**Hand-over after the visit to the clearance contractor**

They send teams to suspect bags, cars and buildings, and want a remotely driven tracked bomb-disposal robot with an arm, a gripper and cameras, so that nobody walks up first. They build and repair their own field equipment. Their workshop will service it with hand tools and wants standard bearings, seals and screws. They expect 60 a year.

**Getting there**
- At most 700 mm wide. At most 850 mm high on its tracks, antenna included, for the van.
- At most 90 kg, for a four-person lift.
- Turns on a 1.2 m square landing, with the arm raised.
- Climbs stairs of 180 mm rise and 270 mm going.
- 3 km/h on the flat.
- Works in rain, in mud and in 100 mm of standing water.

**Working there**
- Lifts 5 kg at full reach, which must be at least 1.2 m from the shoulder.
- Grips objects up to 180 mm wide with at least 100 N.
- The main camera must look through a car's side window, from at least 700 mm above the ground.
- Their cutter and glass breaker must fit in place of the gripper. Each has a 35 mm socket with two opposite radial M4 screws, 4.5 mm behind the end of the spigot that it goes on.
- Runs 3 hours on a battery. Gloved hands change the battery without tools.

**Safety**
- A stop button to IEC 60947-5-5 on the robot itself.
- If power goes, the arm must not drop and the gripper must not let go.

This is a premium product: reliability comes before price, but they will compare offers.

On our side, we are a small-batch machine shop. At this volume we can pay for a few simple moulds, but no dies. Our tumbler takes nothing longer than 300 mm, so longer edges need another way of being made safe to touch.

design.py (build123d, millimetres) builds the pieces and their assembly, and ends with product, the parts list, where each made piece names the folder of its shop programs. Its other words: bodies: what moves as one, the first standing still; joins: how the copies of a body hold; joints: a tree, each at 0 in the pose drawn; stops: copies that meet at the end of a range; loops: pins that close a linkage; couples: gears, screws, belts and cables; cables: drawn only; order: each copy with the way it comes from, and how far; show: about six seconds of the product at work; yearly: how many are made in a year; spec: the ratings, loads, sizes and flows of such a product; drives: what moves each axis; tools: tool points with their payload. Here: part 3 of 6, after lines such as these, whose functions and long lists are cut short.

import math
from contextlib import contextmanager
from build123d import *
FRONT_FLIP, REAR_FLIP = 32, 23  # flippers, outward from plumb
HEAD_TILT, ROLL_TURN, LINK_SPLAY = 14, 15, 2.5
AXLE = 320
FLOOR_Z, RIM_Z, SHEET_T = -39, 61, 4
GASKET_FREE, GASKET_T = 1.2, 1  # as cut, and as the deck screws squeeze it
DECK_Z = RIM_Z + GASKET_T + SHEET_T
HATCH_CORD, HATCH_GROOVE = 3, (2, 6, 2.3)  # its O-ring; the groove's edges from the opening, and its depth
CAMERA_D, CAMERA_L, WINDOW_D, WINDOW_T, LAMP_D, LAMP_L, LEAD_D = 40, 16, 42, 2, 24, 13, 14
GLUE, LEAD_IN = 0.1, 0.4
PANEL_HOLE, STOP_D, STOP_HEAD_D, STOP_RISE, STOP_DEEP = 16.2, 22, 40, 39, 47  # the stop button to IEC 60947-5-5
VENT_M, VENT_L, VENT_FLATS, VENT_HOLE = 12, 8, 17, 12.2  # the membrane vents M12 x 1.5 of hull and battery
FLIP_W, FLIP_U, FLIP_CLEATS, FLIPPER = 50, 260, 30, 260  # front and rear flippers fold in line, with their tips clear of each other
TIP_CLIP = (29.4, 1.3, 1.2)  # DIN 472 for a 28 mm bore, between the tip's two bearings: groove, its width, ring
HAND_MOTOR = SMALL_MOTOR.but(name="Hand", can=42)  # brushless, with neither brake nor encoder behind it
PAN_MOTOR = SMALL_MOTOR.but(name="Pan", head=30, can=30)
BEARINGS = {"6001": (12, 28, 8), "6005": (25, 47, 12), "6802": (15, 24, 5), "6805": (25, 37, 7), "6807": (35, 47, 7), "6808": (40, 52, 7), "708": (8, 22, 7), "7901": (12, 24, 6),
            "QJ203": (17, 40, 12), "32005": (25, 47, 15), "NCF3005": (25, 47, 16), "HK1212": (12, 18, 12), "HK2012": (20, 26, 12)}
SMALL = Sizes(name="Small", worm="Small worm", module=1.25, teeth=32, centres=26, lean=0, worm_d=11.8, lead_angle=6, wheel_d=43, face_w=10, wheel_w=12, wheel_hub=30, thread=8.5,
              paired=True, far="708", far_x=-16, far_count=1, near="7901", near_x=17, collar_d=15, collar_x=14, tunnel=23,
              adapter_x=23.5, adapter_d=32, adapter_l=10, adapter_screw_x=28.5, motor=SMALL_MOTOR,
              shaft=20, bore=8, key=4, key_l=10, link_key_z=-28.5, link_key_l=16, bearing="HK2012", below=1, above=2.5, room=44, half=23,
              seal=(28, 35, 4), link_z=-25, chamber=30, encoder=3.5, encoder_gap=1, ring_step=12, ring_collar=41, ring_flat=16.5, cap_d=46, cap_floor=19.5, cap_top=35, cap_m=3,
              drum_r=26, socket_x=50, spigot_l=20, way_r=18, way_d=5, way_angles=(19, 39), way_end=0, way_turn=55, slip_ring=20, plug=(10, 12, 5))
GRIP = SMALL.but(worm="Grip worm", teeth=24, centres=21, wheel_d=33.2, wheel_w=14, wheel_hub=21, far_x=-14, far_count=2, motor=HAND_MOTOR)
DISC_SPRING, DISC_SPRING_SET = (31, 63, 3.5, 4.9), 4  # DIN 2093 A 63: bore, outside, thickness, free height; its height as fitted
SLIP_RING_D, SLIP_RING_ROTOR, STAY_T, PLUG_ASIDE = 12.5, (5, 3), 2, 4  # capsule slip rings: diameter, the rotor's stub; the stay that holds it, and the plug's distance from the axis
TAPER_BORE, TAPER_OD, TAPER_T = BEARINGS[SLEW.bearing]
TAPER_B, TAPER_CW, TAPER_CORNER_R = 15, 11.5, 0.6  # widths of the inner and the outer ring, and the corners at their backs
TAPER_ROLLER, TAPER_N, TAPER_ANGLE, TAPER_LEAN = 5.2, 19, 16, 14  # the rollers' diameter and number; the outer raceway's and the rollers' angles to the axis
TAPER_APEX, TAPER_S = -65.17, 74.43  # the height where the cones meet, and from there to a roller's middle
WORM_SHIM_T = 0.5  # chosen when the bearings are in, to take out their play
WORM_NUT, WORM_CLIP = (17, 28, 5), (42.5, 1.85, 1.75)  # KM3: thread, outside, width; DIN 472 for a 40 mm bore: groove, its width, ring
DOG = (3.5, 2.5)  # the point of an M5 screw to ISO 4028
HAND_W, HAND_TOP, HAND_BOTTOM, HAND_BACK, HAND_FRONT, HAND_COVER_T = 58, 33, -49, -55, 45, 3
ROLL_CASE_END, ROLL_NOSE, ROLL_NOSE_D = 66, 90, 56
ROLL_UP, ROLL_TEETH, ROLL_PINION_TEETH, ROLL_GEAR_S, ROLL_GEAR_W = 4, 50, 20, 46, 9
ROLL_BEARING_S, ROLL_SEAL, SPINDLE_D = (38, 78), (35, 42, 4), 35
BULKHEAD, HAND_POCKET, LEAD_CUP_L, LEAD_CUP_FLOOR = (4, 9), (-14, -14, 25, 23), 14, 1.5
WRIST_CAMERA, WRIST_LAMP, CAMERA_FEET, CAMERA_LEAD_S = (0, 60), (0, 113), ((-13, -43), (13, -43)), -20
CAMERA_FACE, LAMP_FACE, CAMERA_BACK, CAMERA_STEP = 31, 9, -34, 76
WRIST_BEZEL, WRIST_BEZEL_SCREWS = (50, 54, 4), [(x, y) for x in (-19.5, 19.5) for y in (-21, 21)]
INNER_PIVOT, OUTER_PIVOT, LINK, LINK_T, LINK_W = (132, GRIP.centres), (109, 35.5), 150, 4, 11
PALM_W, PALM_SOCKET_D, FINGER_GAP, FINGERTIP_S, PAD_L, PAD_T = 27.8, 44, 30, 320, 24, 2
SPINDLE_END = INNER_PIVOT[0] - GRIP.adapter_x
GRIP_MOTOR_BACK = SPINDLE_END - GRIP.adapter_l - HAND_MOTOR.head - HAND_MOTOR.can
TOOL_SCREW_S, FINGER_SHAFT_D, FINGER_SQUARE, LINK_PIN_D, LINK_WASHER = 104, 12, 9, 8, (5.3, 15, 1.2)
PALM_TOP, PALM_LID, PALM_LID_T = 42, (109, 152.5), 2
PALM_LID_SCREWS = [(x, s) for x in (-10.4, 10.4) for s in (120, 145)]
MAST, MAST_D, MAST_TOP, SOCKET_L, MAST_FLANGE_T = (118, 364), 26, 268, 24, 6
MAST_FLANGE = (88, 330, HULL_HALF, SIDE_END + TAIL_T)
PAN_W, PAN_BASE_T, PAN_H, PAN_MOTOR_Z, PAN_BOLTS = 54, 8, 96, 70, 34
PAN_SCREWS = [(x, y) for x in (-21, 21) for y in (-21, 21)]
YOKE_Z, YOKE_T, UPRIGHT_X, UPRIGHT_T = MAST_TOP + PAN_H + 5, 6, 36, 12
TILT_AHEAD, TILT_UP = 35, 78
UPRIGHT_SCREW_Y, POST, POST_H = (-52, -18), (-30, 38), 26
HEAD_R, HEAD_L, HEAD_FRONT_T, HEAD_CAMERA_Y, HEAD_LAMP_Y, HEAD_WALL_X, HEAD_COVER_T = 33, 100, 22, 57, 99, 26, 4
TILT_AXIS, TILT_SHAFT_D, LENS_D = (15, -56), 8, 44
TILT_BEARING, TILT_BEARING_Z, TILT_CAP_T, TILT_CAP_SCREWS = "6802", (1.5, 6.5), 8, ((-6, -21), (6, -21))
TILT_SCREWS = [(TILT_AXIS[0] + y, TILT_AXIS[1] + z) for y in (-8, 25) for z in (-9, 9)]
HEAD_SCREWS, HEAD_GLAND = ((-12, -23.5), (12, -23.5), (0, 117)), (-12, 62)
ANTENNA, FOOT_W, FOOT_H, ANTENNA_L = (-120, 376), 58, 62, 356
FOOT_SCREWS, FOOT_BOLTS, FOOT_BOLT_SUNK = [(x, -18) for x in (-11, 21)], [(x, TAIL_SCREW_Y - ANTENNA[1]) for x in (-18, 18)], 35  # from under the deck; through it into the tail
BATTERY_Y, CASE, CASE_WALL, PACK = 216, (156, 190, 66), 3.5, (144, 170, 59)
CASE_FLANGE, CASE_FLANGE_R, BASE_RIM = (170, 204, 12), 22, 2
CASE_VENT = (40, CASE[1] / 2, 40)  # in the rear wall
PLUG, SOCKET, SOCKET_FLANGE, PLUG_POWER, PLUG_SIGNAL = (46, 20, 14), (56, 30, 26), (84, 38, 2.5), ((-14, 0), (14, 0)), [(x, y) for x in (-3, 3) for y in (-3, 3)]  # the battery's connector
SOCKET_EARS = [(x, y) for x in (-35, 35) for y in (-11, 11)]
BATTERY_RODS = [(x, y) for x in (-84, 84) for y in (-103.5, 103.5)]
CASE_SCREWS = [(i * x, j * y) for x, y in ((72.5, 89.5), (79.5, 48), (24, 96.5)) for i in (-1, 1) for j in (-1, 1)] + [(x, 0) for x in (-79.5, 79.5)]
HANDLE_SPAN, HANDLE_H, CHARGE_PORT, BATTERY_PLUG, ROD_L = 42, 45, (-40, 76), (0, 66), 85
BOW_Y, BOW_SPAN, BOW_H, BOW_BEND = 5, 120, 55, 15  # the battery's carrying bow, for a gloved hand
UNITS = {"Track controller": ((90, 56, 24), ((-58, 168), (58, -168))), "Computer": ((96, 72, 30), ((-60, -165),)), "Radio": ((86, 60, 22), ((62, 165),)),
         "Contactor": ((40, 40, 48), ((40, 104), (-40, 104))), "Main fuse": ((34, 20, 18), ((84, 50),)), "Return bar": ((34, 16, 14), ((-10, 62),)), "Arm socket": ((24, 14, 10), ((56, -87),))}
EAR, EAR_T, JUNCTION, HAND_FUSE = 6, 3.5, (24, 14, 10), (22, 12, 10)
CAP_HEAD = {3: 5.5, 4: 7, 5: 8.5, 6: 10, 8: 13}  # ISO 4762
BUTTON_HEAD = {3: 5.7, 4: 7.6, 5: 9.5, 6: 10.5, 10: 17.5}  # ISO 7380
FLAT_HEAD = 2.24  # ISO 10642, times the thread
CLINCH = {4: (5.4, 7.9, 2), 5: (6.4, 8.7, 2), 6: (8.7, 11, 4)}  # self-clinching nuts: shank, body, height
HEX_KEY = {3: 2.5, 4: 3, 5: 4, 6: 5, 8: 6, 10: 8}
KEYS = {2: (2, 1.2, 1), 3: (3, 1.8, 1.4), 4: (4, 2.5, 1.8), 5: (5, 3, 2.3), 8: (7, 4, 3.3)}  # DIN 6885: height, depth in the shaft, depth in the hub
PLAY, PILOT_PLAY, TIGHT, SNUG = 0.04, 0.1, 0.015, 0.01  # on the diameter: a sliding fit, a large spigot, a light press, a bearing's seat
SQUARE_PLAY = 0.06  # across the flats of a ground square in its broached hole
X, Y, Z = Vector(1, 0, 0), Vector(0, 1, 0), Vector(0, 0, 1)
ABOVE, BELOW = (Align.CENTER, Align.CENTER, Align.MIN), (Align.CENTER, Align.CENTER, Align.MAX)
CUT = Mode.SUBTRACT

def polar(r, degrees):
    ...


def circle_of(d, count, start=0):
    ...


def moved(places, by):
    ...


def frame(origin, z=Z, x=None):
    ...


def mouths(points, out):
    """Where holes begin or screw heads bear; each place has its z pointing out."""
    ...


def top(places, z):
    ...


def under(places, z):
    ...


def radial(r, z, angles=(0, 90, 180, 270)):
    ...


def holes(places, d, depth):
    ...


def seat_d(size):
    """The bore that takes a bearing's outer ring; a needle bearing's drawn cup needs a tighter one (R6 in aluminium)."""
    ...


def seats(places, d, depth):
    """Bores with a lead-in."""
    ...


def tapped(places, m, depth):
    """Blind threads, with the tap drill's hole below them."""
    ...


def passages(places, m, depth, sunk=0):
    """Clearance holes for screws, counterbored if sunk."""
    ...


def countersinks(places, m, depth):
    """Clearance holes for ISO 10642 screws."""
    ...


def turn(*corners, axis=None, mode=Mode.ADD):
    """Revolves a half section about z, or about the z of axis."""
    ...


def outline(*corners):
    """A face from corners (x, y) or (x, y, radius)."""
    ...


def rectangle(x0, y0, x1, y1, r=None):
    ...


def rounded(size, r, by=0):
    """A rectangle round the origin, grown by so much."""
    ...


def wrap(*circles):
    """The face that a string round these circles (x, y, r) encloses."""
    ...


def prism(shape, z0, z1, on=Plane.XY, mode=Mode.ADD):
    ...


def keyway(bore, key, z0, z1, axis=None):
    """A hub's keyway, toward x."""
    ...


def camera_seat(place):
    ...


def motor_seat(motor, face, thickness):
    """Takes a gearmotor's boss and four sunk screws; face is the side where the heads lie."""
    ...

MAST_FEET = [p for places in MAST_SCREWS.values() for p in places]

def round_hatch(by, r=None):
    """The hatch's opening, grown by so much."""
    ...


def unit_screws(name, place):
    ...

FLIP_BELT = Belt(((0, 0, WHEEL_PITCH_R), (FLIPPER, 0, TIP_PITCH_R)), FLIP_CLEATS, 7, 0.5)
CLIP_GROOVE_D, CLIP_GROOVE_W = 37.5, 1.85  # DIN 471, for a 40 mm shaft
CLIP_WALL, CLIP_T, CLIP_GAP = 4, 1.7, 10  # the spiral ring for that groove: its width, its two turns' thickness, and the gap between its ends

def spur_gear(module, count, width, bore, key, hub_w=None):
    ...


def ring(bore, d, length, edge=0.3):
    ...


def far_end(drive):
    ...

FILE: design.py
def make_roll_pinion():
    return spur_gear(1, ROLL_PINION_TEETH, ROLL_GEAR_W, HAND_MOTOR.shaft, HAND_MOTOR.key)


def make_lead_cup():
    """Goes over the back of the gripper's motor when the slip ring's leads are plugged into it, and turns that ring's rotor. z is s."""
    start, can = BULKHEAD[1] + 1, HAND_MOTOR.d - 2 + GLUE
    rotor, floor, end = SLIP_RING_ROTOR[0] + 0.2, start + LEAD_CUP_FLOOR, start + LEAD_CUP_L
    with BuildPart() as cup:
        turn((rotor, start), (HAND_MOTOR.d + 0.4, start, 0.5), (HAND_MOTOR.d + 0.4, end), (can, end, 0.3), (can, GRIP_MOTOR_BACK), (can - 4, GRIP_MOTOR_BACK), (can - 4, floor), (rotor, floor))
    return cup.part


def make_wrist_camera_case():
    lamp, back, front = WRIST_LAMP[1], CAMERA_BACK - 18, CAMERA_FACE - WRIST_BEZEL[2]
    with BuildPart() as case:
        prism(outline((-25, HAND_TOP), (25, HAND_TOP), (25, 89, 3), (-25, 89, 3)), CAMERA_BACK, front)
        prism(wrap((-18, 89, 0), (18, 89, 0), (0, lamp + 2, 18)), CAMERA_BACK, LAMP_FACE)
        prism(outline((-20, HAND_TOP), (20, HAND_TOP), (20, CAMERA_STEP, 3), (-20, CAMERA_STEP, 3)), back, CAMERA_BACK)
        seats(top([WRIST_CAMERA], front), CAMERA_D + GLUE, WINDOW_T + CAMERA_L - WRIST_BEZEL[2])
        holes(top([WRIST_CAMERA], front), 36, front - CAMERA_BACK - 4)
        tapped(top(moved(WRIST_BEZEL_SCREWS, WRIST_CAMERA), front), 3, 8)
        holes(top([WRIST_LAMP], LAMP_FACE), LAMP_D + GLUE, LAMP_L)
        holes(top([WRIST_LAMP], LAMP_FACE), LAMP_D + 7, 1)  # the lamp's rim stands in this recess
        holes(top([WRIST_LAMP], LAMP_FACE), 20, LAMP_FACE - CAMERA_BACK - 4)
        holes(mouths([(0, HAND_TOP, CAMERA_LEAD_S)], -Y), 8, lamp - HAND_TOP)
        passages(mouths([(x, CAMERA_STEP, s) for x, s in CAMERA_FEET], Y), 4, CAMERA_STEP - HAND_TOP, 20)
    return case.part


def make_wrist_bezel():
    w, h, t = WRIST_BEZEL
    with BuildPart() as bezel:
        prism(rectangle(-w / 2, -h / 2, w / 2, h / 2, 3), 0, t)
        chamfer(bezel.edges().group_by(Axis.Z)[-1], 0.8)
        camera_seat(top([(0, 0)], t))
        passages(top(WRIST_BEZEL_SCREWS, t), 3, t)
    return bezel.part

GRIP_DRIVE = frame((0, GRIP.centres, INNER_PIVOT[0]), X, -Z)
SIDE_VIEW = Plane((0, 0, 0), x_dir=Z, z_dir=-X)


def make_palm():
    """A closed gearbox. z is s, from the wrist; the worm lies on z and the fingers above and below it."""
    (outer_s, outer_y), (inner_s, inner_y), half, slot = OUTER_PIVOT, INNER_PIVOT, PALM_W / 2, GRIP.wheel_w / 2 + 0.1
    far_d, near_d, back, far, far_floor = seat_d(GRIP.far), seat_d(GRIP.near), outer_s - 8, inner_s - GRIP.far_x, inner_s - far_end(GRIP)
    room, nose = GRIP.wheel_d / 2 + 1, far_floor + 2.5
    with BuildSketch() as waist:
        Circle(PALM_SOCKET_D / 2)
        Rectangle(PALM_W, 60)
        fillet(waist.vertices().filter_by(lambda v: abs(v.Y) < 25 and abs(abs(v.X) - half) < 0.01), 4.5)
    with BuildPart() as palm:
        prism(outline((back, -PALM_TOP, 6), (PALM_LID[1] + 3, -PALM_TOP, 3), (nose, -15, 8), (nose, 15, 8), (PALM_LID[1] + 3, PALM_TOP, 3), (back, PALM_TOP, 6)), -half, half, SIDE_VIEW)
        prism(waist.sketch, back, SPINDLE_END + 3)
        turn((0, ROLL_NOSE + 2), (PALM_SOCKET_D - 1, ROLL_NOSE + 2, 1), (PALM_SOCKET_D - 1, back), (0, back))
        seats(under([(0, 0)], ROLL_NOSE + 2), SPINDLE_D, SPINDLE_END - ROLL_NOSE - 1.8)
        for d, floor in ((near_d, inner_s - GRIP.near_x + 1), (GRIP.tunnel, far), (far_d, far_floor), (BEARINGS[GRIP.far][1] - 5, far_floor + 0.5)):
            holes(under([(0, 0)], ROLL_NOSE), d, floor - ROLL_NOSE)
        across = Plane((0, 0, 0), x_dir=Z, z_dir=Y)
        prism(rectangle(inner_s - 15, -slot, inner_s + 15, slot, 4.2), -13, 13, across, CUT)
        for side in (-1, 1):
            prism(rectangle(inner_s - room, -slot, inner_s + room, slot, 4.2), side * 13, side * PALM_TOP, across, CUT)
            holes(mouths([(half, side * inner_y, inner_s)], X), FINGER_SHAFT_D + 2, PALM_W)
            holes(mouths([(half, side * outer_y, outer_s)], X), LINK_PIN_D, PALM_W)
            tapped(mouths([(x, side * PALM_TOP, s) for x, s in PALM_LID_SCREWS], side * Y), 3, 7)
        countersinks(radial(PALM_SOCKET_D / 2, TOOL_SCREW_S, (0, 180)), 4, 6)
    return palm.part


def make_palm_lid():
    """y is s."""
    with BuildPart() as lid:
        prism(rectangle(-PALM_W / 2, PALM_LID[0], PALM_W / 2, PALM_LID[1], 2), 0, PALM_LID_T)
        passages(top(PALM_LID_SCREWS, PALM_LID_T), 3, PALM_LID_T)
    return lid.part


def make_finger_shaft(stock=0):
    """stock is what the mill leaves on each flat for grinding."""
    half, end, flat = FINGER_GAP / 2, FINGER_GAP / 2 + LINK_T - 0.2, (FINGER_SQUARE - SQUARE_PLAY) / 2 + stock
    with BuildPart() as shaft:
        turn((0, -end), (FINGER_SHAFT_D - PLAY, -end), (FINGER_SHAFT_D - PLAY, end), (0, end))
        for side in (-1, 1):
            prism(rectangle(-7, -7, 7, 7) - rectangle(-flat, -flat, flat, flat), side * half, side * end, mode=CUT)
        tapped(top([(0, 0)], end) + under([(0, 0)], -end), 5, 12.5)
        holes(radial(FINGER_SHAFT_D / 2, 0, [0]), 4, FINGER_SHAFT_D)
    return shaft.part


def make_inner_link():
    flat = FINGER_SQUARE / 2
    with BuildPart() as link:
        prism(wrap((0, 0, 9.5), (30, 0, LINK_W / 2)), 0, LINK_T)
        prism(wrap((30, 0, LINK_W / 2), (LINK, 0, LINK_W / 2)), 0, LINK_T)
        prism(rectangle(-flat, -flat, flat, flat), 0, LINK_T, mode=CUT)
        passages(top([(LINK, 0)], LINK_T), 4, LINK_T)
    return link.part


def make_outer_link():
    with BuildPart() as link:
        prism(wrap((0, 0, LINK_W / 2), (LINK, 0, LINK_W / 2)), 0, LINK_T)
        passages(top([(0, 0), (LINK, 0)], LINK_T), 4, LINK_T)
        holes(top([(LINK / 2 + (k - 4.5) * 12, 0) for k in range(10)], LINK_T), 6.5, LINK_T)
    return link.part


def make_link_pin():
    half, d = FINGER_GAP / 2, LINK_PIN_D - PLAY
    with BuildPart() as pin:
        turn((0, -half), (d, -half, 0.3), (d, half, 0.3), (0, half))
        tapped(top([(0, 0)], half) + under([(0, 0)], -half), 4, 8)
    return pin.part


INNER_TIP, OUTER_TIP = moved([INNER_PIVOT, OUTER_PIVOT], polar(LINK, LINK_SPLAY))


def make_fingertip():
    """x is s and y the distance from the other jaw."""
    half, pad = FINGER_GAP / 2 - 0.2, FINGERTIP_S - PAD_L
    with BuildPart() as tip:
        prism(outline((251, 48, 6), (253, 34, 6), (270, 26, 4.2), (262, 14, 3), (272, 9, 3), (283, 17, 4.2), (pad - 1, PAD_T), (FINGERTIP_S, PAD_T), (FINGERTIP_S, 9, 4), (291, 34, 20), (266, 48, 12)), -half, half)
        holes(top([INNER_TIP, OUTER_TIP], half), LINK_PIN_D, 2 * half)
        holes(top([(295, 18), (306, 10)], half), 7, 2 * half)
    return tip.part


def make_jaw_pad():
    with BuildPart() as pad:
        prism(rectangle(0, 1 - FINGER_GAP / 2, PAD_L, FINGER_GAP / 2 - 1, 2), 0, PAD_T)
    return pad.part


# ======== Mast, antenna foot and battery

def make_mast_foot():
    """Its flange is screwed through the deck into side plate, tail and flipper box."""
    with BuildPart() as foot:
        prism(Pos(-MAST[0], -MAST[1]) * rectangle(*MAST_FLANGE, 3), 0, MAST_FLANGE_T)
        turn((0, MAST_FLANGE_T), (35, MAST_FLANGE_T), (35, SOCKET_L + 3, 1), (0, SOCKET_L + 3))
        seats(top([(0, 0)], SOCKET_L + 3), MAST_D + GLUE, SOCKET_L)
        holes(top([(0, 0)], 3), 18, 3)
        passages(top(moved(MAST_FEET, (-MAST[0], -MAST[1])), MAST_FLANGE_T), 5, MAST_FLANGE_T)
    return foot.part


def make_mast_tube():
    return ring(MAST_D - 4, MAST_D, MAST_TOP - DECK_Z - 3, 0.5)


def make_pan_base():
    half = PAN_W / 2 + 5
    with BuildPart() as base:
        prism(rectangle(-half, -half, half, half, 3), 0, PAN_BASE_T)
        turn((0, -SOCKET_L), (36, -SOCKET_L, 3), (36, 0), (0, 0))
        seats(under([(0, 0)], -SOCKET_L), MAST_D + GLUE, SOCKET_L)
        holes(top([(0, 0)], PAN_BASE_T), MAST_D - 4, PAN_BASE_T)
        holes(top([(0, 0)], PAN_BASE_T), 46, 5)  # the leads spread here
        passages(under(PAN_SCREWS, 0), 4, PAN_BASE_T, 4.5)
    return base.part


PAN_GLAND = frame((PAN_W / 2, -10, 31), X)


def make_pan_housing():
    """z starts at the mast's top."""
    seat, wide = seat_d("6805"), BEARINGS["6805"][2]
    half, bulkhead = PAN_W / 2, PAN_MOTOR_Z + SMALL.adapter_l
    with BuildPart() as housing:
        prism(rectangle(-half, -half, half, half, 4), PAN_BASE_T, PAN_H)
        holes(under([(0, 0)], PAN_BASE_T), 48, PAN_MOTOR_Z - PAN_BASE_T)
        seats(top([(0, 0)], PAN_H), seat, 2 * wide)
        holes(top([(0, 0)], PAN_H), 34, PAN_H - bulkhead)
        motor_seat(PAN_MOTOR, frame((0, 0, bulkhead), Z, X), SMALL.adapter_l)
        tapped(under(PAN_SCREWS, PAN_BASE_T), 4, 10)
        holes([PAN_GLAND], 10 + GLUE, 12)
    return housing.part


def make_pan_hub():
    """z starts at the mast's top."""
    d, _, wide = BEARINGS["6805"]
    start, face = PAN_H - 2 * wide - 1, YOKE_Z - MAST_TOP
    with BuildPart() as hub:
        turn((PAN_MOTOR.shaft, start, LEAD_IN), (d + TIGHT, start, 0.5), (d + TIGHT, PAN_H), (28, PAN_H), (28, PAN_H + 0.5), (PAN_BOLTS + 10, PAN_H + 0.5), (PAN_BOLTS + 10, face, 0.5), (PAN_MOTOR.shaft, face))
        keyway(PAN_MOTOR.shaft, PAN_MOTOR.key, start, face)
        holes(top(circle_of(PAN_BOLTS, 4, 45), face), 3, face - PAN_H)
    return hub.part


UPRIGHT_SCREWS = [(UPRIGHT_X + UPRIGHT_T / 2, y) for y in UPRIGHT_SCREW_Y]


def make_yoke_plate():
    edge = UPRIGHT_X + UPRIGHT_T
    with BuildPart() as plate:
        prism(wrap((edge - 3, -59, 3), (edge - 3, -8, 3), (0, 0, 30), (*POST, 10), (-10, -20, 20)), 0, YOKE_T)
        countersinks(top(circle_of(PAN_BOLTS, 4, 45), YOKE_T), 3, YOKE_T)
        countersinks(under(UPRIGHT_SCREWS + [POST], 0), 4, YOKE_T)
    return plate.part


def make_upright():
    """y is up from the yoke plate; the head's trunnion goes in along z."""
    with BuildPart() as upright:
        prism(wrap((-24, 0, 0), (24, 0, 0), (0, TILT_UP, 16)), 0, UPRIGHT_T)
        seats(top([(0, TILT_UP)], UPRIGHT_T), seat_d(TILT_BEARING), UPRIGHT_T - TILT_BEARING_Z[0])
        holes(top([(0, TILT_UP)], UPRIGHT_T), 22, UPRIGHT_T)
        holes(top([(0, 34)], UPRIGHT_T), 18, UPRIGHT_T)
        holes(top(moved(TILT_CAP_SCREWS, (0, TILT_UP)), UPRIGHT_T), 3, UPRIGHT_T)
        tapped(mouths([(y + TILT_AHEAD, 0, UPRIGHT_T / 2) for y in UPRIGHT_SCREW_Y], -Y), 4, 12)
    return upright.part


TRUNNION_D, TILT_SET_SCREW = BEARINGS[TILT_BEARING][0], frame((0, 14, TILT_CAP_T / 2), Y)


def make_trunnion():
    """Pressed into the head, which it carries; the tilt motor's shaft passes through it. z is measured from the head's middle."""
    start, end, tight, seat = HEAD_WALL_X + 1, UPRIGHT_X + UPRIGHT_T - 0.5, TRUNNION_D + 0.04, TRUNNION_D + SNUG
    shoulder = UPRIGHT_X + TILT_BEARING_Z[0]
    with BuildPart() as trunnion:
        turn((TILT_SHAFT_D + 1, start), (tight, start, 0.5), (tight, HEAD_R), (22, HEAD_R), (22, UPRIGHT_X - 1), (17.5, UPRIGHT_X - 1), (17.5, shoulder), (seat, shoulder), (seat, end, 0.5),
             (TILT_SHAFT_D + 1, end))
    return trunnion.part


def make_tilt_cap():
    """Holds the tilt motor's shaft still, and covers the bearings."""
    with BuildPart() as cap:
        prism(wrap((0, 0, 14), *[(x, y, 4.5) for x, y in TILT_CAP_SCREWS]), 0, TILT_CAP_T)
        holes(top([(0, 0)], TILT_CAP_T), TILT_SHAFT_D, TILT_CAP_T)
        holes([TILT_SET_SCREW], 4, 14)
        passages(top(TILT_CAP_SCREWS, TILT_CAP_T), 3, TILT_CAP_T)
    return cap.part


def make_cable_post():
    with BuildPart() as post:
        turn((0, 0), (14, 0), (14, POST_H, 1.5), (0, POST_H))
        tapped(under([(0, 0)], 0), 4, 11.5)
        holes(radial(7, POST_H - 8, [90]), 7, 14)
    return post.part


def head_section(inset=0):
    return wrap((0, 0, HEAD_R - inset), (HEAD_R - 20, HEAD_CAMERA_Y, 20 - inset), (0, HEAD_LAMP_Y + 4, 22 - inset), (20 - HEAD_R, HEAD_CAMERA_Y, 20 - inset))


HEAD_SIDE = frame((HEAD_R, *TILT_AXIS), X, -Y)


def make_head():
    """Its face lies on z = 0 and y is up."""
    with BuildPart() as head:
        prism(head_section(), -HEAD_L, 0)
        chamfer(head.edges().group_by(Axis.Z)[-1], 1.5)
        prism(head_section(4), -1, 0, mode=CUT)
        prism(outline((-30, -17, 13), (HEAD_WALL_X, -17, 9), (HEAD_WALL_X, 80, 9), (12, 109, 9), (-12, 109, 9), (-30, 60, 9)), -HEAD_L, -HEAD_FRONT_T, mode=CUT)
        camera_seat(top([(0, HEAD_CAMERA_Y)], -1))
        holes(top([(0, 0)], -1), LENS_D + GLUE, HEAD_FRONT_T - 3)
        holes(top([(0, HEAD_LAMP_Y)], -1), LAMP_D + GLUE, LAMP_L)
        holes(top([(0, 0), (0, HEAD_CAMERA_Y), (0, HEAD_LAMP_Y)], -1), LEAD_D, HEAD_FRONT_T)
        holes([HEAD_SIDE], TRUNNION_D, HEAD_R - HEAD_WALL_X)
        countersinks(mouths([(HEAD_R, *p) for p in TILT_SCREWS], X), 3, HEAD_R - HEAD_WALL_X)
        tapped(under(HEAD_SCREWS, -HEAD_L), 3, 8)
    return head.part


def make_head_cover():
    with BuildPart() as cover:
        prism(head_section(), -HEAD_COVER_T, 0)
        passages(top(HEAD_SCREWS, 0), 3, HEAD_COVER_T)
        holes(top([HEAD_GLAND], 0), 10, HEAD_COVER_T)
    return cover.part


def make_antenna_foot():
    half = FOOT_W / 2
    with BuildPart() as foot:
        prism(rectangle(-half, -half, half, half, 5), 0, FOOT_H)
        chamfer(foot.edges().group_by(Axis.Z)[-1], 2)
        holes(top([(0, 0)], FOOT_H), 16, 18)
        holes(top([(0, 0)], FOOT_H), LEAD_D, FOOT_H)
        tapped(under(FOOT_SCREWS, 0), 4, 10)
        passages(top(FOOT_BOLTS, FOOT_H), 4, FOOT_H, FOOT_BOLT_SUNK)
    return foot.part


def make_battery_base():
    w, l = CASE[0] / 2, CASE[1] / 2
    with BuildPart() as base:
        with BuildSketch() as plan:
            add(rounded(CASE_FLANGE, CASE_FLANGE_R, BASE_RIM))
            for x, y in BATTERY_RODS:
                add(wrap((x, y, 8), (math.copysign(w - 14, x), math.copysign(l - 14, y), 20)))
        extrude(amount=SHEET_T)
        passages(top(BATTERY_RODS, SHEET_T), 5, SHEET_T)
        countersinks(under(CASE_SCREWS, 0), 4, SHEET_T)
        prism(Pos(*BATTERY_PLUG) * rounded(PLUG, 5, 0.3), 0, SHEET_T, mode=CUT)
    return base.part


def case_room():
    return rounded([side - 2 * CASE_WALL for side in CASE[:2]], 18)


def make_battery_gasket():
    with BuildPart() as gasket:
        prism(rounded(CASE_FLANGE, CASE_FLANGE_R) - case_room(), 0, GASKET_FREE)
        passages(top(CASE_SCREWS, GASKET_FREE), 4, GASKET_FREE)
    return gasket.part


BOW_SCREWS = [(0, BOW_Y + side * BOW_SPAN / 2) for side in (-1, 1)]


def make_battery_case():
    h = CASE[2]
    with BuildPart() as case:
        prism(rounded(CASE, 6), 0, h)
        chamfer(case.edges().group_by(Axis.Z)[-1], 2)
        prism(rounded(CASE_FLANGE, CASE_FLANGE_R), 0, CASE_FLANGE[2])  # takes the base's screws, 42 to 49 apart all round
        prism(case_room(), 0, h - CASE_WALL, mode=CUT)
        tapped(under(CASE_SCREWS, 0), 4, 8.5)
        passages(top(BOW_SCREWS, h), 4, CASE_WALL)
        holes(top([CHARGE_PORT], h), PANEL_HOLE, CASE_WALL)
        holes(mouths([CASE_VENT], Y), VENT_HOLE, CASE_WALL)
    return case.part


def make_battery_rod():
    """Its shoulder, on z = 0, clamps the battery's base."""
    tip = -2 * SHEET_T - CLINCH[5][2] - 1
    with BuildPart() as rod:
        turn((0, tip), (5, tip, 0.5), (5, -2), (4, -2), (4, 0), (11, 0), (11, 8, 1), (7, 8), (7, ROD_L), (4, ROD_L), (4, ROD_L + 2), (5, ROD_L + 2), (5, ROD_L + 8, 0.5), (0, ROD_L + 8))
    return rod.part


# ======== Bought parts

def hexagon(across_flats):
    return Face(Wire.make_polygon(circle_of(across_flats / math.cos(math.radians(30)), 6)))


def make_cap_screw(m, length):
    with BuildPart() as screw:
        turn((0, -length), (m, -length, m / 10), (m, 0), (CAP_HEAD[m], 0), (CAP_HEAD[m], m, m / 10), (0, m))
        prism(hexagon(HEX_KEY[m]), m * 0.45, m, mode=CUT)
    return screw.part


def make_button_screw(m, length):
    d = BUTTON_HEAD[m]
    with BuildPart() as screw:
        turn((0, -length), (m, -length, m / 10), (m, 0), (d, 0), (d, m * 0.1), (d * 0.8, m * 0.38), (d * 0.45, m * 0.55), (0, m * 0.55))
        prism(hexagon(m * 0.6), m * 0.2, m, mode=CUT)
    return screw.part


def make_flat_screw(m, length):
    with BuildPart() as screw:
        turn((0, -length), (m, -length, m / 10), (m, (m - FLAT_HEAD * m) / 2), (FLAT_HEAD * m, 0), (0, 0))
        prism(hexagon(m * 0.6), -m * 0.4, 0, mode=CUT)
    return screw.part


def make_set_screw(m, length):
    with BuildPart() as screw:
        turn((0, -length), (m, -length, m / 10), (m, 0), (0, 0))
        prism(hexagon(m / 2), -m * 0.5, 0, mode=CUT)
    return screw.part


def make_dog_screw(m, length):
    with BuildPart() as screw:
        turn((0, -length), (DOG[0], -length, 0.3), (DOG[0], DOG[1] - length), (m, DOG[1] - length, m / 10), (m, 0), (0, 0))
        prism(hexagon(m / 2), -m * 0.5, 0, mode=CUT)
    return screw.part


def make_bearing_nut(m, d, wide):
    with BuildPart() as nut:
        turn((m, 0), (d, 0, 2), (d, wide), (m, wide))
        with PolarLocations(d / 2, 4):
            Box(4, 4, 2 * wide, mode=CUT)
    return nut.part


def make_disc_spring():
    """As fitted."""
    bore, d, t, _ = DISC_SPRING
    with BuildPart() as spring:
        turn((d, 0), (d, t), (bore, DISC_SPRING_SET), (bore, DISC_SPRING_SET - t))
    return spring.part


def make_lock_nut():
    """ISO 7040 M6."""
    with BuildPart() as nut:
        prism(hexagon(10), 0, 5.2)
        turn((0, 5.2), (9.4, 5.2), (8, 7), (0, 7))
        holes(top([(0, 0)], 7), 6, 7)
    return nut.part


def make_clinch_nut(m):
    shank, body, height = CLINCH[m]
    with BuildPart() as nut:
        turn((m, -0.9), (shank, -0.9), (shank, 0), (body, 0), (body, height), (m, height))
    return nut.part


def make_shim(size):
    """Lies on a bearing's outer ring."""
    d = BEARINGS[size][1]
    return make_ring(d - (4 if d < 30 else 6), d - 0.2, WORM_SHIM_T)


def make_dowel(d, length):
    with BuildPart() as pin:
        turn((0, 0), (d, 0, d / 10), (d, length, d / 10), (0, length))
    return pin.part


def make_key(key, length, square=False):
    """Lies along z with its underside on x = 0."""
    with BuildPart() as part:
        prism(rectangle(-key / 2, -length / 2, key / 2, length / 2) if square else wrap((0, (key - length) / 2, key / 2), (0, (length - key) / 2, key / 2)), 0, KEYS[key][0], Plane.YZ)
    return part.part


def make_ring(bore, d, length):
    with BuildPart() as part:
        turn((bore, 0), (d, 0), (d, length), (bore, length))
    return part.part


def race_d(size):
    bore, d, _ = BEARINGS[size]
    return round(bore + 0.32 * (d - bore), 1)


def make_inner_ring(size):
    return make_ring(BEARINGS[size][0], race_d(size), BEARINGS[size][2])


def make_outer_ring(size):
    """With its seals, which lie a little below the faces."""
    (bore, d, wide), lip = BEARINGS[size], race_d(size) + 0.6
    rib = round(bore + 0.73 * (d - bore), 1)
    with BuildPart() as part:
        turn((lip, 0.2), (rib, 0.2), (rib, 0), (d, 0, 0.3), (d, wide, 0.3), (rib, wide), (rib, wide - 0.2), (lip, wide - 0.2))
    return part.part


def make_taper_outer_ring():
    """Its back lies on z = 0."""
    slope = math.tan(math.radians(TAPER_ANGLE))
    with BuildPart() as ring:
        Cylinder(TAPER_OD / 2, TAPER_CW, align=(Align.CENTER, Align.CENTER, Align.MIN))
        fillet(ring.edges().filter_by(GeomType.CIRCLE).sort_by(Axis.Z)[0], TAPER_CORNER_R)
        Cone(0.04 - TAPER_APEX * slope, 0.04 + (TAPER_CW - TAPER_APEX) * slope, TAPER_CW, align=(Align.CENTER, Align.CENTER, Align.MIN), mode=Mode.SUBTRACT)
    return ring.part


def make_taper_inner_ring():
    half = math.radians(TAPER_ANGLE - TAPER_LEAN)  # the roller's own taper
    slope = math.tan(math.radians(TAPER_LEAN) - half)
    long = 0.68 * TAPER_B
    low, high = TAPER_T - 0.87 * TAPER_B, TAPER_T - 0.19 * TAPER_B  # the raceway lies between two ribs
    r_low, r_high = (low - TAPER_APEX) * slope + 0.05, (high - TAPER_APEX) * slope + 0.05
    cage = (TAPER_BORE + TAPER_OD) / 4 + 0.2 * TAPER_ROLLER
    flare = 0.41 * TAPER_B * math.tan(math.radians(TAPER_LEAN))
    with BuildPart() as ring:
        with Locations((0, 0, (low + high) / 2)):
            Cone(cage - flare, cage + flare, 0.82 * TAPER_B)
            Cone(cage - flare - 0.12 * TAPER_ROLLER, cage + flare - 0.12 * TAPER_ROLLER, 0.82 * TAPER_B, mode=Mode.SUBTRACT)
        with Locations(*[Rot(0, 0, 360 * k / TAPER_N) * Pos(0, 0, TAPER_APEX) * Rot(0, TAPER_LEAN, 0) * Pos(0, 0, TAPER_S) for k in range(TAPER_N)]):
            Cone((TAPER_S - long / 2) * math.tan(half), (TAPER_S + long / 2) * math.tan(half), long)
        with BuildSketch(Plane.XZ):
            Polygon((TAPER_BORE / 2, TAPER_T - TAPER_B), (r_low + 0.12 * TAPER_ROLLER, TAPER_T - TAPER_B), (r_low + 0.12 * TAPER_ROLLER, low), (r_low, low), (r_high, high),
                    (r_high + 0.35 * TAPER_ROLLER, high), (r_high + 0.35 * TAPER_ROLLER, TAPER_T), (TAPER_BORE / 2, TAPER_T), align=None)
        revolve(axis=Axis.Z)
        fillet(ring.edges().filter_by(GeomType.CIRCLE).group_by(Axis.Z)[-1].sort_by(SortBy.RADIUS)[0], TAPER_CORNER_R)
    return ring.part


def make_needle_bearing(size):
    bore, d, wide = BEARINGS[size]
    return ring(bore + 0.03, d, wide)


def make_lip_seal(bore, d, width):
    with BuildPart() as seal:
        turn((bore + 1, 0), (d, 0, 0.3), (d, width), (d - 2, width), (d - 2, 1.5), (bore + 2.6, 1.5), (bore + 2.6, width - 0.5), (bore + 1, width - 0.5), (bore - 0.1, width - 1.5))
    return seal.part


def make_circlip():
    """A spiral ring. It has no lugs, and so turns clear of a thin bearing's outer ring."""
    outside = CLIP_GROOVE_D + 2 * CLIP_WALL
    with BuildPart() as clip:
        turn((CLIP_GROOVE_D, 0), (outside, 0), (outside, CLIP_T), (CLIP_GROOVE_D, CLIP_T))
        prism(rectangle(-CLIP_GAP / 2, -outside, CLIP_GAP / 2, 0), CLIP_T / 2, CLIP_T, mode=CUT)
    return clip.part


def bore_circlip(sizes, back, lug, span, gap):
    """back and lug are its widths at the back and at the lugs; span is measured over the lugs, gap between them."""
    outer, offset, eye = sizes[0] / 2, 0.8, 3.6
    with BuildPart() as clip:
        with BuildSketch():
            Circle(outer)
            with Locations((0, -offset)):
                Circle(outer - back + offset, mode=CUT)
            with Locations((0, lug - eye / 2 - outer)):
                RectangleRounded(span, eye, 1)
                Rectangle(gap, 20, mode=CUT)
        extrude(amount=sizes[2])
    return clip.part


def make_bore_circlip():
    return bore_circlip(WORM_CLIP, 3.9, 5.8, 18, 7)


def make_tip_circlip():
    return bore_circlip(TIP_CLIP, 2.9, 4.8, 12, 4)


def make_flanged_bush():
    with BuildPart() as bush:
        turn((FINGER_SHAFT_D, -6), (FINGER_SHAFT_D + 2, -6, 0.4), (FINGER_SHAFT_D + 2, 0), (FINGER_SHAFT_D + 8, 0), (FINGER_SHAFT_D + 8, 1), (FINGER_SHAFT_D, 1))
    return bush.part


def make_gearhead(motor):
    """Its face lies on z = 0."""
    with BuildPart() as head:
        turn((0, -motor.head), (motor.d, -motor.head, 0.5), (motor.d, 0, 0.5), (motor.boss, 0), (motor.boss, 2), (motor.shaft + 0.1, 2), (motor.shaft + 0.1, -12), (0, -12))
        holes(top(circle_of(motor.pcd, 4, 45), 0), motor.m, 2 * motor.m + 1)
    return head.part


def make_motor_can(motor):
    """The motor, with its brake and encoder if it has them."""
    back, brake = -motor.head - motor.can, -motor.head - motor.can * 0.7
    with BuildPart() as can:
        turn((0, back), (motor.d - 2, back, 1.5), (motor.d - 2, brake), (motor.d, brake, 0.5), (motor.d, -motor.head, 0.5), (0, -motor.head))
    return can.part


def make_motor_shaft(motor):
    height, sunk, _ = KEYS[motor.key]
    with BuildPart() as shaft:
        turn((0, -12), (motor.shaft - PLAY, -12), (motor.shaft - PLAY, motor.out, 0.4), (0, motor.out))
        add(Pos(motor.shaft / 2 - sunk, 0, motor.out - 1 - motor.key_l / 2) * make_key(motor.key, motor.key_l))
    return shaft.part


TILT_BOX, TILT_OUT, TILT_THREADS = (46, 32, 25), UPRIGHT_X + UPRIGHT_T + TILT_CAP_T - HEAD_WALL_X, [(TILT_AXIS[0] - y, z - TILT_AXIS[1]) for y, z in TILT_SCREWS]


def make_tilt_motor():
    length, width, height = TILT_BOX
    with BuildPart() as motor:
        prism(rectangle(14.5 - length, -width / 2, 14.5, width / 2, 3), -height, 0)
        turn((0, 0), (24.4, 0), (24.4, 31, 1.5), (0, 31), axis=frame((14.5 - length, 0, -height / 2), -X))
        Cylinder(TILT_SHAFT_D / 2 + 2, 0.8, align=ABOVE)
        holes(top([(0, 0)], 0.8), TILT_SHAFT_D + 0.1, 20.8)
        holes(top(TILT_THREADS, 0), 3, 6)
    return motor.part


def make_tilt_shaft():
    with BuildPart() as shaft:
        turn((0, -20), (TILT_SHAFT_D - PLAY, -20), (TILT_SHAFT_D - PLAY, TILT_OUT, 0.4), (0, TILT_OUT))
        prism(rectangle(TILT_SHAFT_D / 2 - 0.5, -4, TILT_SHAFT_D, 4), TILT_OUT - 11, TILT_OUT, mode=CUT)
    return shaft.part


def encoder_d(drive):
    return round(drive.shaft + 0.45 * (drive.chamber - drive.shaft))


def make_encoder_ring(drive):
    return make_ring(drive.shaft + GLUE / 2, encoder_d(drive), drive.encoder)


def make_encoder_reader(drive):
    return make_ring(encoder_d(drive) + 0.6, drive.chamber - GLUE, drive.encoder)


def make_slip_ring(length):
    """A capsule whose face lies on z = 0; the leads of its brushes leave at its back."""
    with BuildPart() as capsule:
        turn((0, -length), (SLIP_RING_D, -length, 0.5), (SLIP_RING_D, 0), (SLIP_RING_ROTOR[0] + 0.1, 0), (SLIP_RING_ROTOR[0] + 0.1, -10), (0, -10))
    return capsule.part


def make_slip_ring_rotor():
    d, stub = SLIP_RING_ROTOR
    with BuildPart() as rotor:
        turn((0, -10), (d, -10), (d, stub, 0.3), (0, stub))
    return rotor.part


def make_camera():
    """The outside of its window lies on z = 0."""
    board = -WINDOW_T - 3
    with BuildPart() as camera:
        turn((0, -WINDOW_T - CAMERA_L), (CAMERA_D, -WINDOW_T - CAMERA_L, 0.5), (CAMERA_D, -WINDOW_T), (CAMERA_D - 2, -WINDOW_T), (CAMERA_D - 2, board), (23, board), (23, -WINDOW_T), (19, -WINDOW_T),
             (12, board), (0, board + 1))
    return camera.part


def make_emitter_ring():
    with BuildPart() as emitters:
        turn((30, -WINDOW_T - 3), (32, -WINDOW_T - 3), (32, -WINDOW_T - 2.5), (30, -WINDOW_T - 2.5))
        with Locations(*top(circle_of(31, 14), -WINDOW_T - 3)):
            Cylinder(2.6, 2.8, align=ABOVE)
    return emitters.part


def make_window():
    with BuildPart() as window:
        Cylinder(WINDOW_D / 2, WINDOW_T, align=BELOW)
    return window.part


def make_lamp():
    with BuildPart() as lamp:
        turn((0, -LAMP_L), (LAMP_D, -LAMP_L, 0.5), (LAMP_D, 0), (LAMP_D - 3, 0), (9, -7), (6, -7), (4, -5), (0, -4.5))
    return lamp.part


def make_thermal_camera():
    with BuildPart() as camera:
        turn((0, 3 - HEAD_FRONT_T), (LENS_D, 3 - HEAD_FRONT_T, 0.5), (LENS_D, -1), (LENS_D - 4, -1), (30, -9), (24, -9), (14, -7), (0, -6.5))
    return camera.part


def make_panel_part(d, height, behind, socket=0):
    """A part for a 16 mm panel hole, with its collar on z = 0."""
    with BuildPart() as part:
        turn((0, -behind), (13, -behind), (13, -11), (16, -11), (16, 0), (d, 0), (d, height, 0.8), (0, height))
        if socket:
            turn((8.4, height), (socket, height), (socket, height - 8), (8.4, height - 8), mode=CUT)
    return part.part


STOP_COLLAR, STOP_THREAD_L, STOP_STEM = (29.5, 11), 13, 18


def make_stop_button():
    """Its collar lies on z = 0."""
    with BuildPart() as button:
        turn((0, -STOP_THREAD_L), (STOP_D, -STOP_THREAD_L, 0.5), (STOP_D, 0), (STOP_COLLAR[0], 0), (*STOP_COLLAR, 1), (STOP_STEM + 0.3, STOP_COLLAR[1]), (STOP_STEM + 0.3, 5), (0, 5))
    return button.part


def make_stop_head():
    with BuildPart() as head:
        turn((0, 5), (STOP_STEM, 5), (STOP_STEM, 20), (STOP_HEAD_D, 20, 1.5), (STOP_HEAD_D, STOP_RISE), (0, STOP_RISE))
        fillet(head.edges().group_by(Axis.Z)[-1], 9)
    return head.part


def make_stop_nut():
    with BuildPart() as nut:
        turn((STOP_D, 0), (29, 0), (29, 6), (STOP_D, 6))
        holes(top(circle_of(29, 12), 6), 3, 6)
    return nut.part


def make_stop_contacts():
    """Two contact blocks on the coupling that clips on the button."""
    with BuildPart() as contacts:
        prism(rounded((STOP_COLLAR[0],) * 2, 2), -STOP_THREAD_L - 6, -STOP_THREAD_L)
        for side in (-1, 1):
            prism(rectangle(-19, side * 0.2, 19, side * 10), -STOP_DEEP, -STOP_THREAD_L - 6)
    return contacts.part


def make_panel_nut(m, flats):
    with BuildPart() as nut:
        prism(hexagon(flats), 0, 3)
        holes(top([(0, 0)], 3), m, 3)
    return nut.part


def make_vent():
    """Its head seals on z = 0; the membrane lies between the bore and the ports in the head."""
    with BuildPart() as vent:
        prism(hexagon(VENT_FLATS), 0, 6)
        turn((0, -VENT_L), (VENT_M, -VENT_L, 0.5), (VENT_M, 0), (0, 0))
        holes(under([(0, 0)], -VENT_L), 7, VENT_L + 2)
        holes(radial(VENT_FLATS / 2, 3.8, range(30, 360, 60)), 3, 5)
    return vent.part


def make_speaker():
    with BuildPart() as speaker:
        turn((0, 5.5), (17, 5.5, 0.5), (17, 3.5), (33, 3.5), (40, 1.2), (40, 0), (35, 0), (12, 2.2), (0, 1.2))
    return speaker.part


def make_microphone():
    return make_dowel(9.7, 4.5)


def make_unit(name):
    """A cased unit with two ears."""
    length, width, height = UNITS[name][0]
    with BuildPart() as unit:
        prism(rectangle(-length / 2, -width / 2, length / 2, width / 2, 3), 0, height)
        prism(rectangle(-length / 2 - 2 * EAR, -7, length / 2 + 2 * EAR, 7, 3), 0, EAR_T)
        passages(top(unit_screws(name, (0, 0)), EAR_T), 4, EAR_T)
    return unit.part


def make_block(length, width, height):
    with BuildPart() as block:
        prism(rounded((length, width), 1), 0, height)
    return block.part

def make_hatch_seal():
    """As it lies in its groove, unsqueezed."""
    inner, outer, deep = HATCH_GROOVE
    path = Pos(0, 0, deep - HATCH_CORD / 2) * round_hatch((inner + outer) / 2).wire()
    with BuildPart() as seal:
        with BuildSketch(Plane(path @ 0, z_dir=path % 0)):
            Circle(HATCH_CORD / 2)
        sweep(path=path)
    return seal.part


def make_standoff(height):
    with BuildPart() as standoff:
        prism(hexagon(5.5), 0, height)
        Cylinder(1.5, 4, align=BELOW)
        holes(top([(0, 0)], height), 3, 6)
    return standoff.part


GROMMETS = {10: 5, 12: 7, 14: 10}  # by the panel's hole: what the lip closes on


def make_grommet(hole):
    bore = GROMMETS[hole]
    with BuildPart() as grommet:
        turn((bore, -SHEET_T - 1.5), (hole + 1.4, -SHEET_T - 1.5, 1), (hole + 1.4, -SHEET_T), (hole, -SHEET_T), (hole, 0), (hole + 3, 0), (hole + 3, 2, 1), (bore, 2))
    return grommet.part


SPRING_TOP = 158


def make_spring_mount():
    """z starts on the antenna's foot."""
    with BuildPart() as mount:
        turn((8, -14), (16, -14, 1), (16, 0), (46, 0), (46, 28, 2), (28, 28), (28, 122), (38, 122), (38, SPRING_TOP, 3), (16, SPRING_TOP), (16, SPRING_TOP + 7), (8, SPRING_TOP + 7))
    return mount.part


def make_bellows():
    ribs = [corner for k in range(6) for corner in ((36, 30 + 15 * k), (56 - k, 35.5 + 15 * k), (56 - k, 38.5 + 15 * k), (36, 44 + 15 * k))]
    with BuildPart() as bellows:
        turn((28, 28), (36, 28), *ribs, (36, 122), (28, 122))
    return bellows.part


def make_antenna_plug():
    """An N plug."""
    with BuildPart() as plug:
        turn((0, 8), (16, 8), (16, 0), (21, 0, 1), (21, 10), (17, 10), (17, 12), (23, 12), (23, 22), (0, 22))
    return plug.part


def make_antenna_rod():
    with BuildPart() as rod:
        turn((0, 22), (22, 22), (22, ANTENNA_L - 20), (0, ANTENNA_L - 20))
    return rod.part


def make_antenna_cap():
    with BuildPart() as cap:
        turn((0, ANTENNA_L - 20), (23, ANTENNA_L - 20), (23, ANTENNA_L, 2), (0, ANTENNA_L))
    return cap.part


def make_pack():
    """Cells, protection board and plug, in a sleeve. The plug lies under the carrying bow; its chamfer and the socket's funnel lead it in."""
    tip = -SHEET_T - PLUG[2]
    with BuildPart() as pack:
        prism(Pos(*BATTERY_PLUG) * rounded(PLUG, 5), tip, 0)
        chamfer(pack.edges().group_by(Axis.Z)[0], 1.5)
        prism(rounded(PACK, 5), 0, PACK[2])
        prism(rectangle(CHARGE_PORT[0] - 14, CHARGE_PORT[1] - 14, CHARGE_PORT[0] + 14, PACK[1], 3), PACK[2] - 22, PACK[2], mode=CUT)
        for contacts, d in ((PLUG_POWER, 6), (PLUG_SIGNAL, 1.5)):
            holes(under(moved(contacts, BATTERY_PLUG), tip), d, PLUG[2])
    return pack.part


def make_battery_socket():
    """Its flange lies under z = 0."""
    face, floor = SHEET_T - 0.2, SHEET_T - PLUG[2] - 0.5
    with BuildPart() as socket:
        prism(rounded(SOCKET, 8), -SOCKET[2], face)
        prism(rounded(PLUG, 5, 0.6), floor, face, mode=CUT)
        chamfer(socket.faces().sort_by(Axis.Z)[-1].inner_wires()[0].edges(), 2)
        prism(rounded(SOCKET_FLANGE, 5) - rounded(SOCKET, 8, -1), -SOCKET_FLANGE[2], 0)
        for contacts, d in ((PLUG_POWER, 6), (PLUG_SIGNAL, 1.5)):
            with Locations(*top(contacts, floor)):
                Cylinder(d / 2, 11, align=ABOVE)
        passages(top(SOCKET_EARS, 0), 3, SOCKET_FLANGE[2])
    return socket.part


def make_handle():
    r, d = HANDLE_SPAN / 2, 8
    with BuildPart() as handle:
        with BuildLine(Plane.YZ) as path:
            Line((-r, 0), (-r, HANDLE_H - d / 2 - r))
            ThreePointArc((-r, HANDLE_H - d / 2 - r), (0, HANDLE_H - d / 2), (r, HANDLE_H - d / 2 - r))
            Line((r, HANDLE_H - d / 2 - r), (r, 0))
        with BuildSketch():
            with Locations((0, -r)):
                Circle(d / 2)
        sweep(path=path.line)
        holes(under([(0, -r), (0, r)], 0), 4, 10)
    return handle.part


def make_carrying_bow():
    r, d, roof = BOW_SPAN / 2, 8, BOW_H - 4
    cut = BOW_BEND * (1 - math.sqrt(0.5))
    with BuildPart() as bow:
        with BuildLine(Plane.YZ) as path:
            Line((-r, 0), (-r, roof - BOW_BEND))
            ThreePointArc((-r, roof - BOW_BEND), (cut - r, roof - cut), (BOW_BEND - r, roof))
            Line((BOW_BEND - r, roof), (r - BOW_BEND, roof))
            ThreePointArc((r - BOW_BEND, roof), (r - cut, roof - cut), (r, roof - BOW_BEND))
            Line((r, roof - BOW_BEND), (r, 0))
        with BuildSketch():
            with Locations((0, -r)):
                Circle(d / 2)
        sweep(path=path.line)
        holes(under([(0, -r), (0, r)], 0), 4, 10)
    return bow.part


def make_star_knob():
    with BuildPart() as knob:
        with BuildSketch(Plane.XY.offset(8)) as star:
            Circle(12.5)
            with PolarLocations(14, 7):
                Circle(3.75, mode=CUT)
            fillet(star.vertices(), 1.5)
        extrude(amount=8)
        turn((0, 0), (12, 0), (12, 8), (0, 8))
        holes(under([(0, 0)], 0), 5, 9)
    return knob.part


# ======== Assembly: where each copy lies, what it moves with, and how it gets there

PLACES, BODIES, JOINS, ORDER, JOINTS, COUPLES, LOOPS, DRIVES, STANDARD = {}, {"hull": []}, [], [], [], [], [], [], {}
BENCHES = [ORDER]
SCREW_NORMS = {"Cap": "ISO4762", "Button": "ISO7380", "Flat": "ISO10642", "Set": "ISO4026"}
FLIP = Rot(180, 0, 0)


def xyz(vector):
    return [round(v, 4) + 0.0 for v in vector]


def spot(place, *local):
    return xyz((place * Pos(*local)).position)


def heading(place, local=Z):
    return xyz((place * Pos(local)).position - place.position)


def up(z):
    return Pos(0, 0, z)


def spun(degrees):
    return Rot(0, 0, degrees)


def lay(name, place, body):
    PLACES.setdefault(name, []).append(place)
    copy = f"{name}-{len(PLACES[name])}"
    BODIES.setdefault(body, []).append(copy)
    return copy


def step(copies, way, travel, **words):
    """A step of the order; the first thing on a bench needs no way in."""
    bench = BENCHES[-1]
    bench.append({"put": copies, **({"from": way, "travel": travel} if bench and travel else {}), **words})


# Glue is retaining compound on shafts, silicone round cameras, lamps and speaker, and epoxy elsewhere.
# Keys, lip seals, bushes, dowels and clinch nuts are pressed in by their own oversize, and drawn at their nominal size
# Every screw and nut gets thread locker; caps, covers and the hull's seams get sealing compound. Neither is listed as a join
def join(how, first, *others):
    JOINS.extend([first, other, how] for other in others)


def put(name, place, body="hull", way=Z, travel=60, **words):
    """One copy, which comes from way in its own axes."""
    copy = lay(name, place, body)
    step([copy], heading(place, way), travel, **words)
    return copy


def put_all(name, places, body="hull", way=Z, travel=60):
    copies = [lay(name, place, body) for place in places]
    ways = [heading(place, way) for place in places]
    for k, side in enumerate(ways):
        if side not in ways[:k]:
            step([copy for copy, other in zip(copies, ways) if other == side], side, travel)
    return copies


def put_unit(parts, place, way=Z, travel=60):
    """The parts (name, body) of one bought unit."""
    copies = [lay(name, place, body) for name, body in parts]
    step(copies, heading(place, way), travel)
    return copies


def screws(kind, m, length, place, heads, body="hull", sunk=0, travel=None):
    name = f"{kind} screw M{m}x{length}"
    STANDARD[name] = {"bought": f"{SCREW_NORMS[kind]} M{m}x{length}", "finish": "blackened steel"}
    return put_all(name, [place * head * up(-sunk) for head in heads], body, travel=travel or length + sunk + 2)


def bearing(size, place, inside, outside, way=Z, travel=60):
    return put_unit([(f"Bearing {size} inner ring", inside), (f"Bearing {size} outer ring", outside)], place, way, travel)


def keys(size, length, shaft_d, place, body, shaft, angles=(0,), square=False, slide=0):
    """Square ones are shut in by their wheel. slide: how far they move along the shaft, lifted, to reach seats that lie in a bore."""
    name = f"{'Square key' if square else 'Key'} {size}x{length}"
    STANDARD[name] = {"bought": f"{'square' if square else 'round'}-ended shaft key {size} x {KEYS[size][0]} x {length} to DIN 6885, 42CrMo4", "finish": "steel"}
    for seat in (place * spun(angle) * Pos(shaft_d / 2 - KEYS[size][1], 0, 0) for angle in angles):
        way_in = {"travel": 0, "path": [heading(seat, X * (KEYS[size][1] + 0.2)), heading(seat, -Z * slide)]} if slide else {"travel": 10}
        key = put(name, seat, body, X, **way_in)
        if not square:
            join("press", key, shaft)


@contextmanager
def built_aside(name, place, way=Z, travel=150, **words):
    BENCHES.append([])
    yield
    ORDER.append({"group": name, "steps": BENCHES.pop()})
    step(["@" + name], heading(place, way), travel, **words)


def hinge(name, on, moves, place, way=Z, **words):
    JOINTS.append({"name": name, "type": "hinge", "on": on, "moves": moves, "at": spot(place, 0, 0, 0), "axis": heading(place, way), **words})


def drive(joint, motor, rated, speed, brake=True):
    """The drivers hold the current to one and a half times the rated one, which the gearheads bear."""
    DRIVES.append({"joint": joint, "by": motor[:2], "rated": rated, "peak": 1.5 * rated, "speed": speed, "brake": brake})


def mesh_angle(gear_angle, toward, gear_teeth, pinion_teeth):
    """The turn of a pinion that lies in the direction toward from its gear."""
    return toward + 180 - (gear_angle - toward) * gear_teeth / pinion_teeth + 180 / pinion_teeth


def gearmotor(name, face, turn_of_shaft, body, rotor, travel=60):
    """face has its z along the shaft. Gives the gearhead, the shaft and the motor."""
    copies = [lay(f"{name} gearhead", face, body), lay(f"{name} motor shaft", face * spun(turn_of_shaft), rotor), lay(f"{name} motor", face, body)]
    step(copies, heading(face, -Z), travel)
    return copies


def motor_screws(motor, face, thickness, body):
    length = {3: 10, 4: 12, 5: 12}[motor.m]
    screws("Cap", motor.m, length, face, top(circle_of(motor.pcd, 4, 45), thickness), body, motor.m + 1)


def camera(place, seat, body="hull"):
    module, *_ = put_unit([("Camera", body), ("Emitter ring", body), ("Camera window", body)], place, travel=25)
    join("glue", module, seat)


def lamps(places, seat, body="hull"):
    join("glue", seat, *put_all("Lamp", places, body, travel=20))


def panel_part(parts, place, panel, body="hull", nut="Panel nut"):
    put_unit([(name, body) for name in parts], place, travel=65)
    put(nut, place * up(-panel) * FLIP, body, travel=30)


def flipper_way(end):
    """The direction from an axle to its flippers' tips."""
    out, down = polar(1, 90 - (REAR_FLIP if end > 0 else FRONT_FLIP))
    return Vector(0, end * out, -down)


def standing():
    """The hull's place when the lowest cleats of all four flippers touch the floor."""
    cleats = [[frame((0, end * AXLE, 0), X, flipper_way(end)) * Pos(p) for k in range(FLIP_CLEATS) for p in FLIP_BELT.cleat(k)] for end in (-1, 1)]
    pitch = 0
    for _ in range(3):
        front, rear = [min(((Rot(pitch, 0, 0) * p).position for p in track), key=lambda v: v.Z) for track in cleats]
        pitch += math.degrees(math.atan2(front.Z - rear.Z, rear.Y - front.Y))
    return up(-front.Z) * Rot(pitch, 0, 0)


HULL = standing()
SIDES, ENDS = {-1: "right", 1: "left"}, {-1: "front", 1: "rear"}
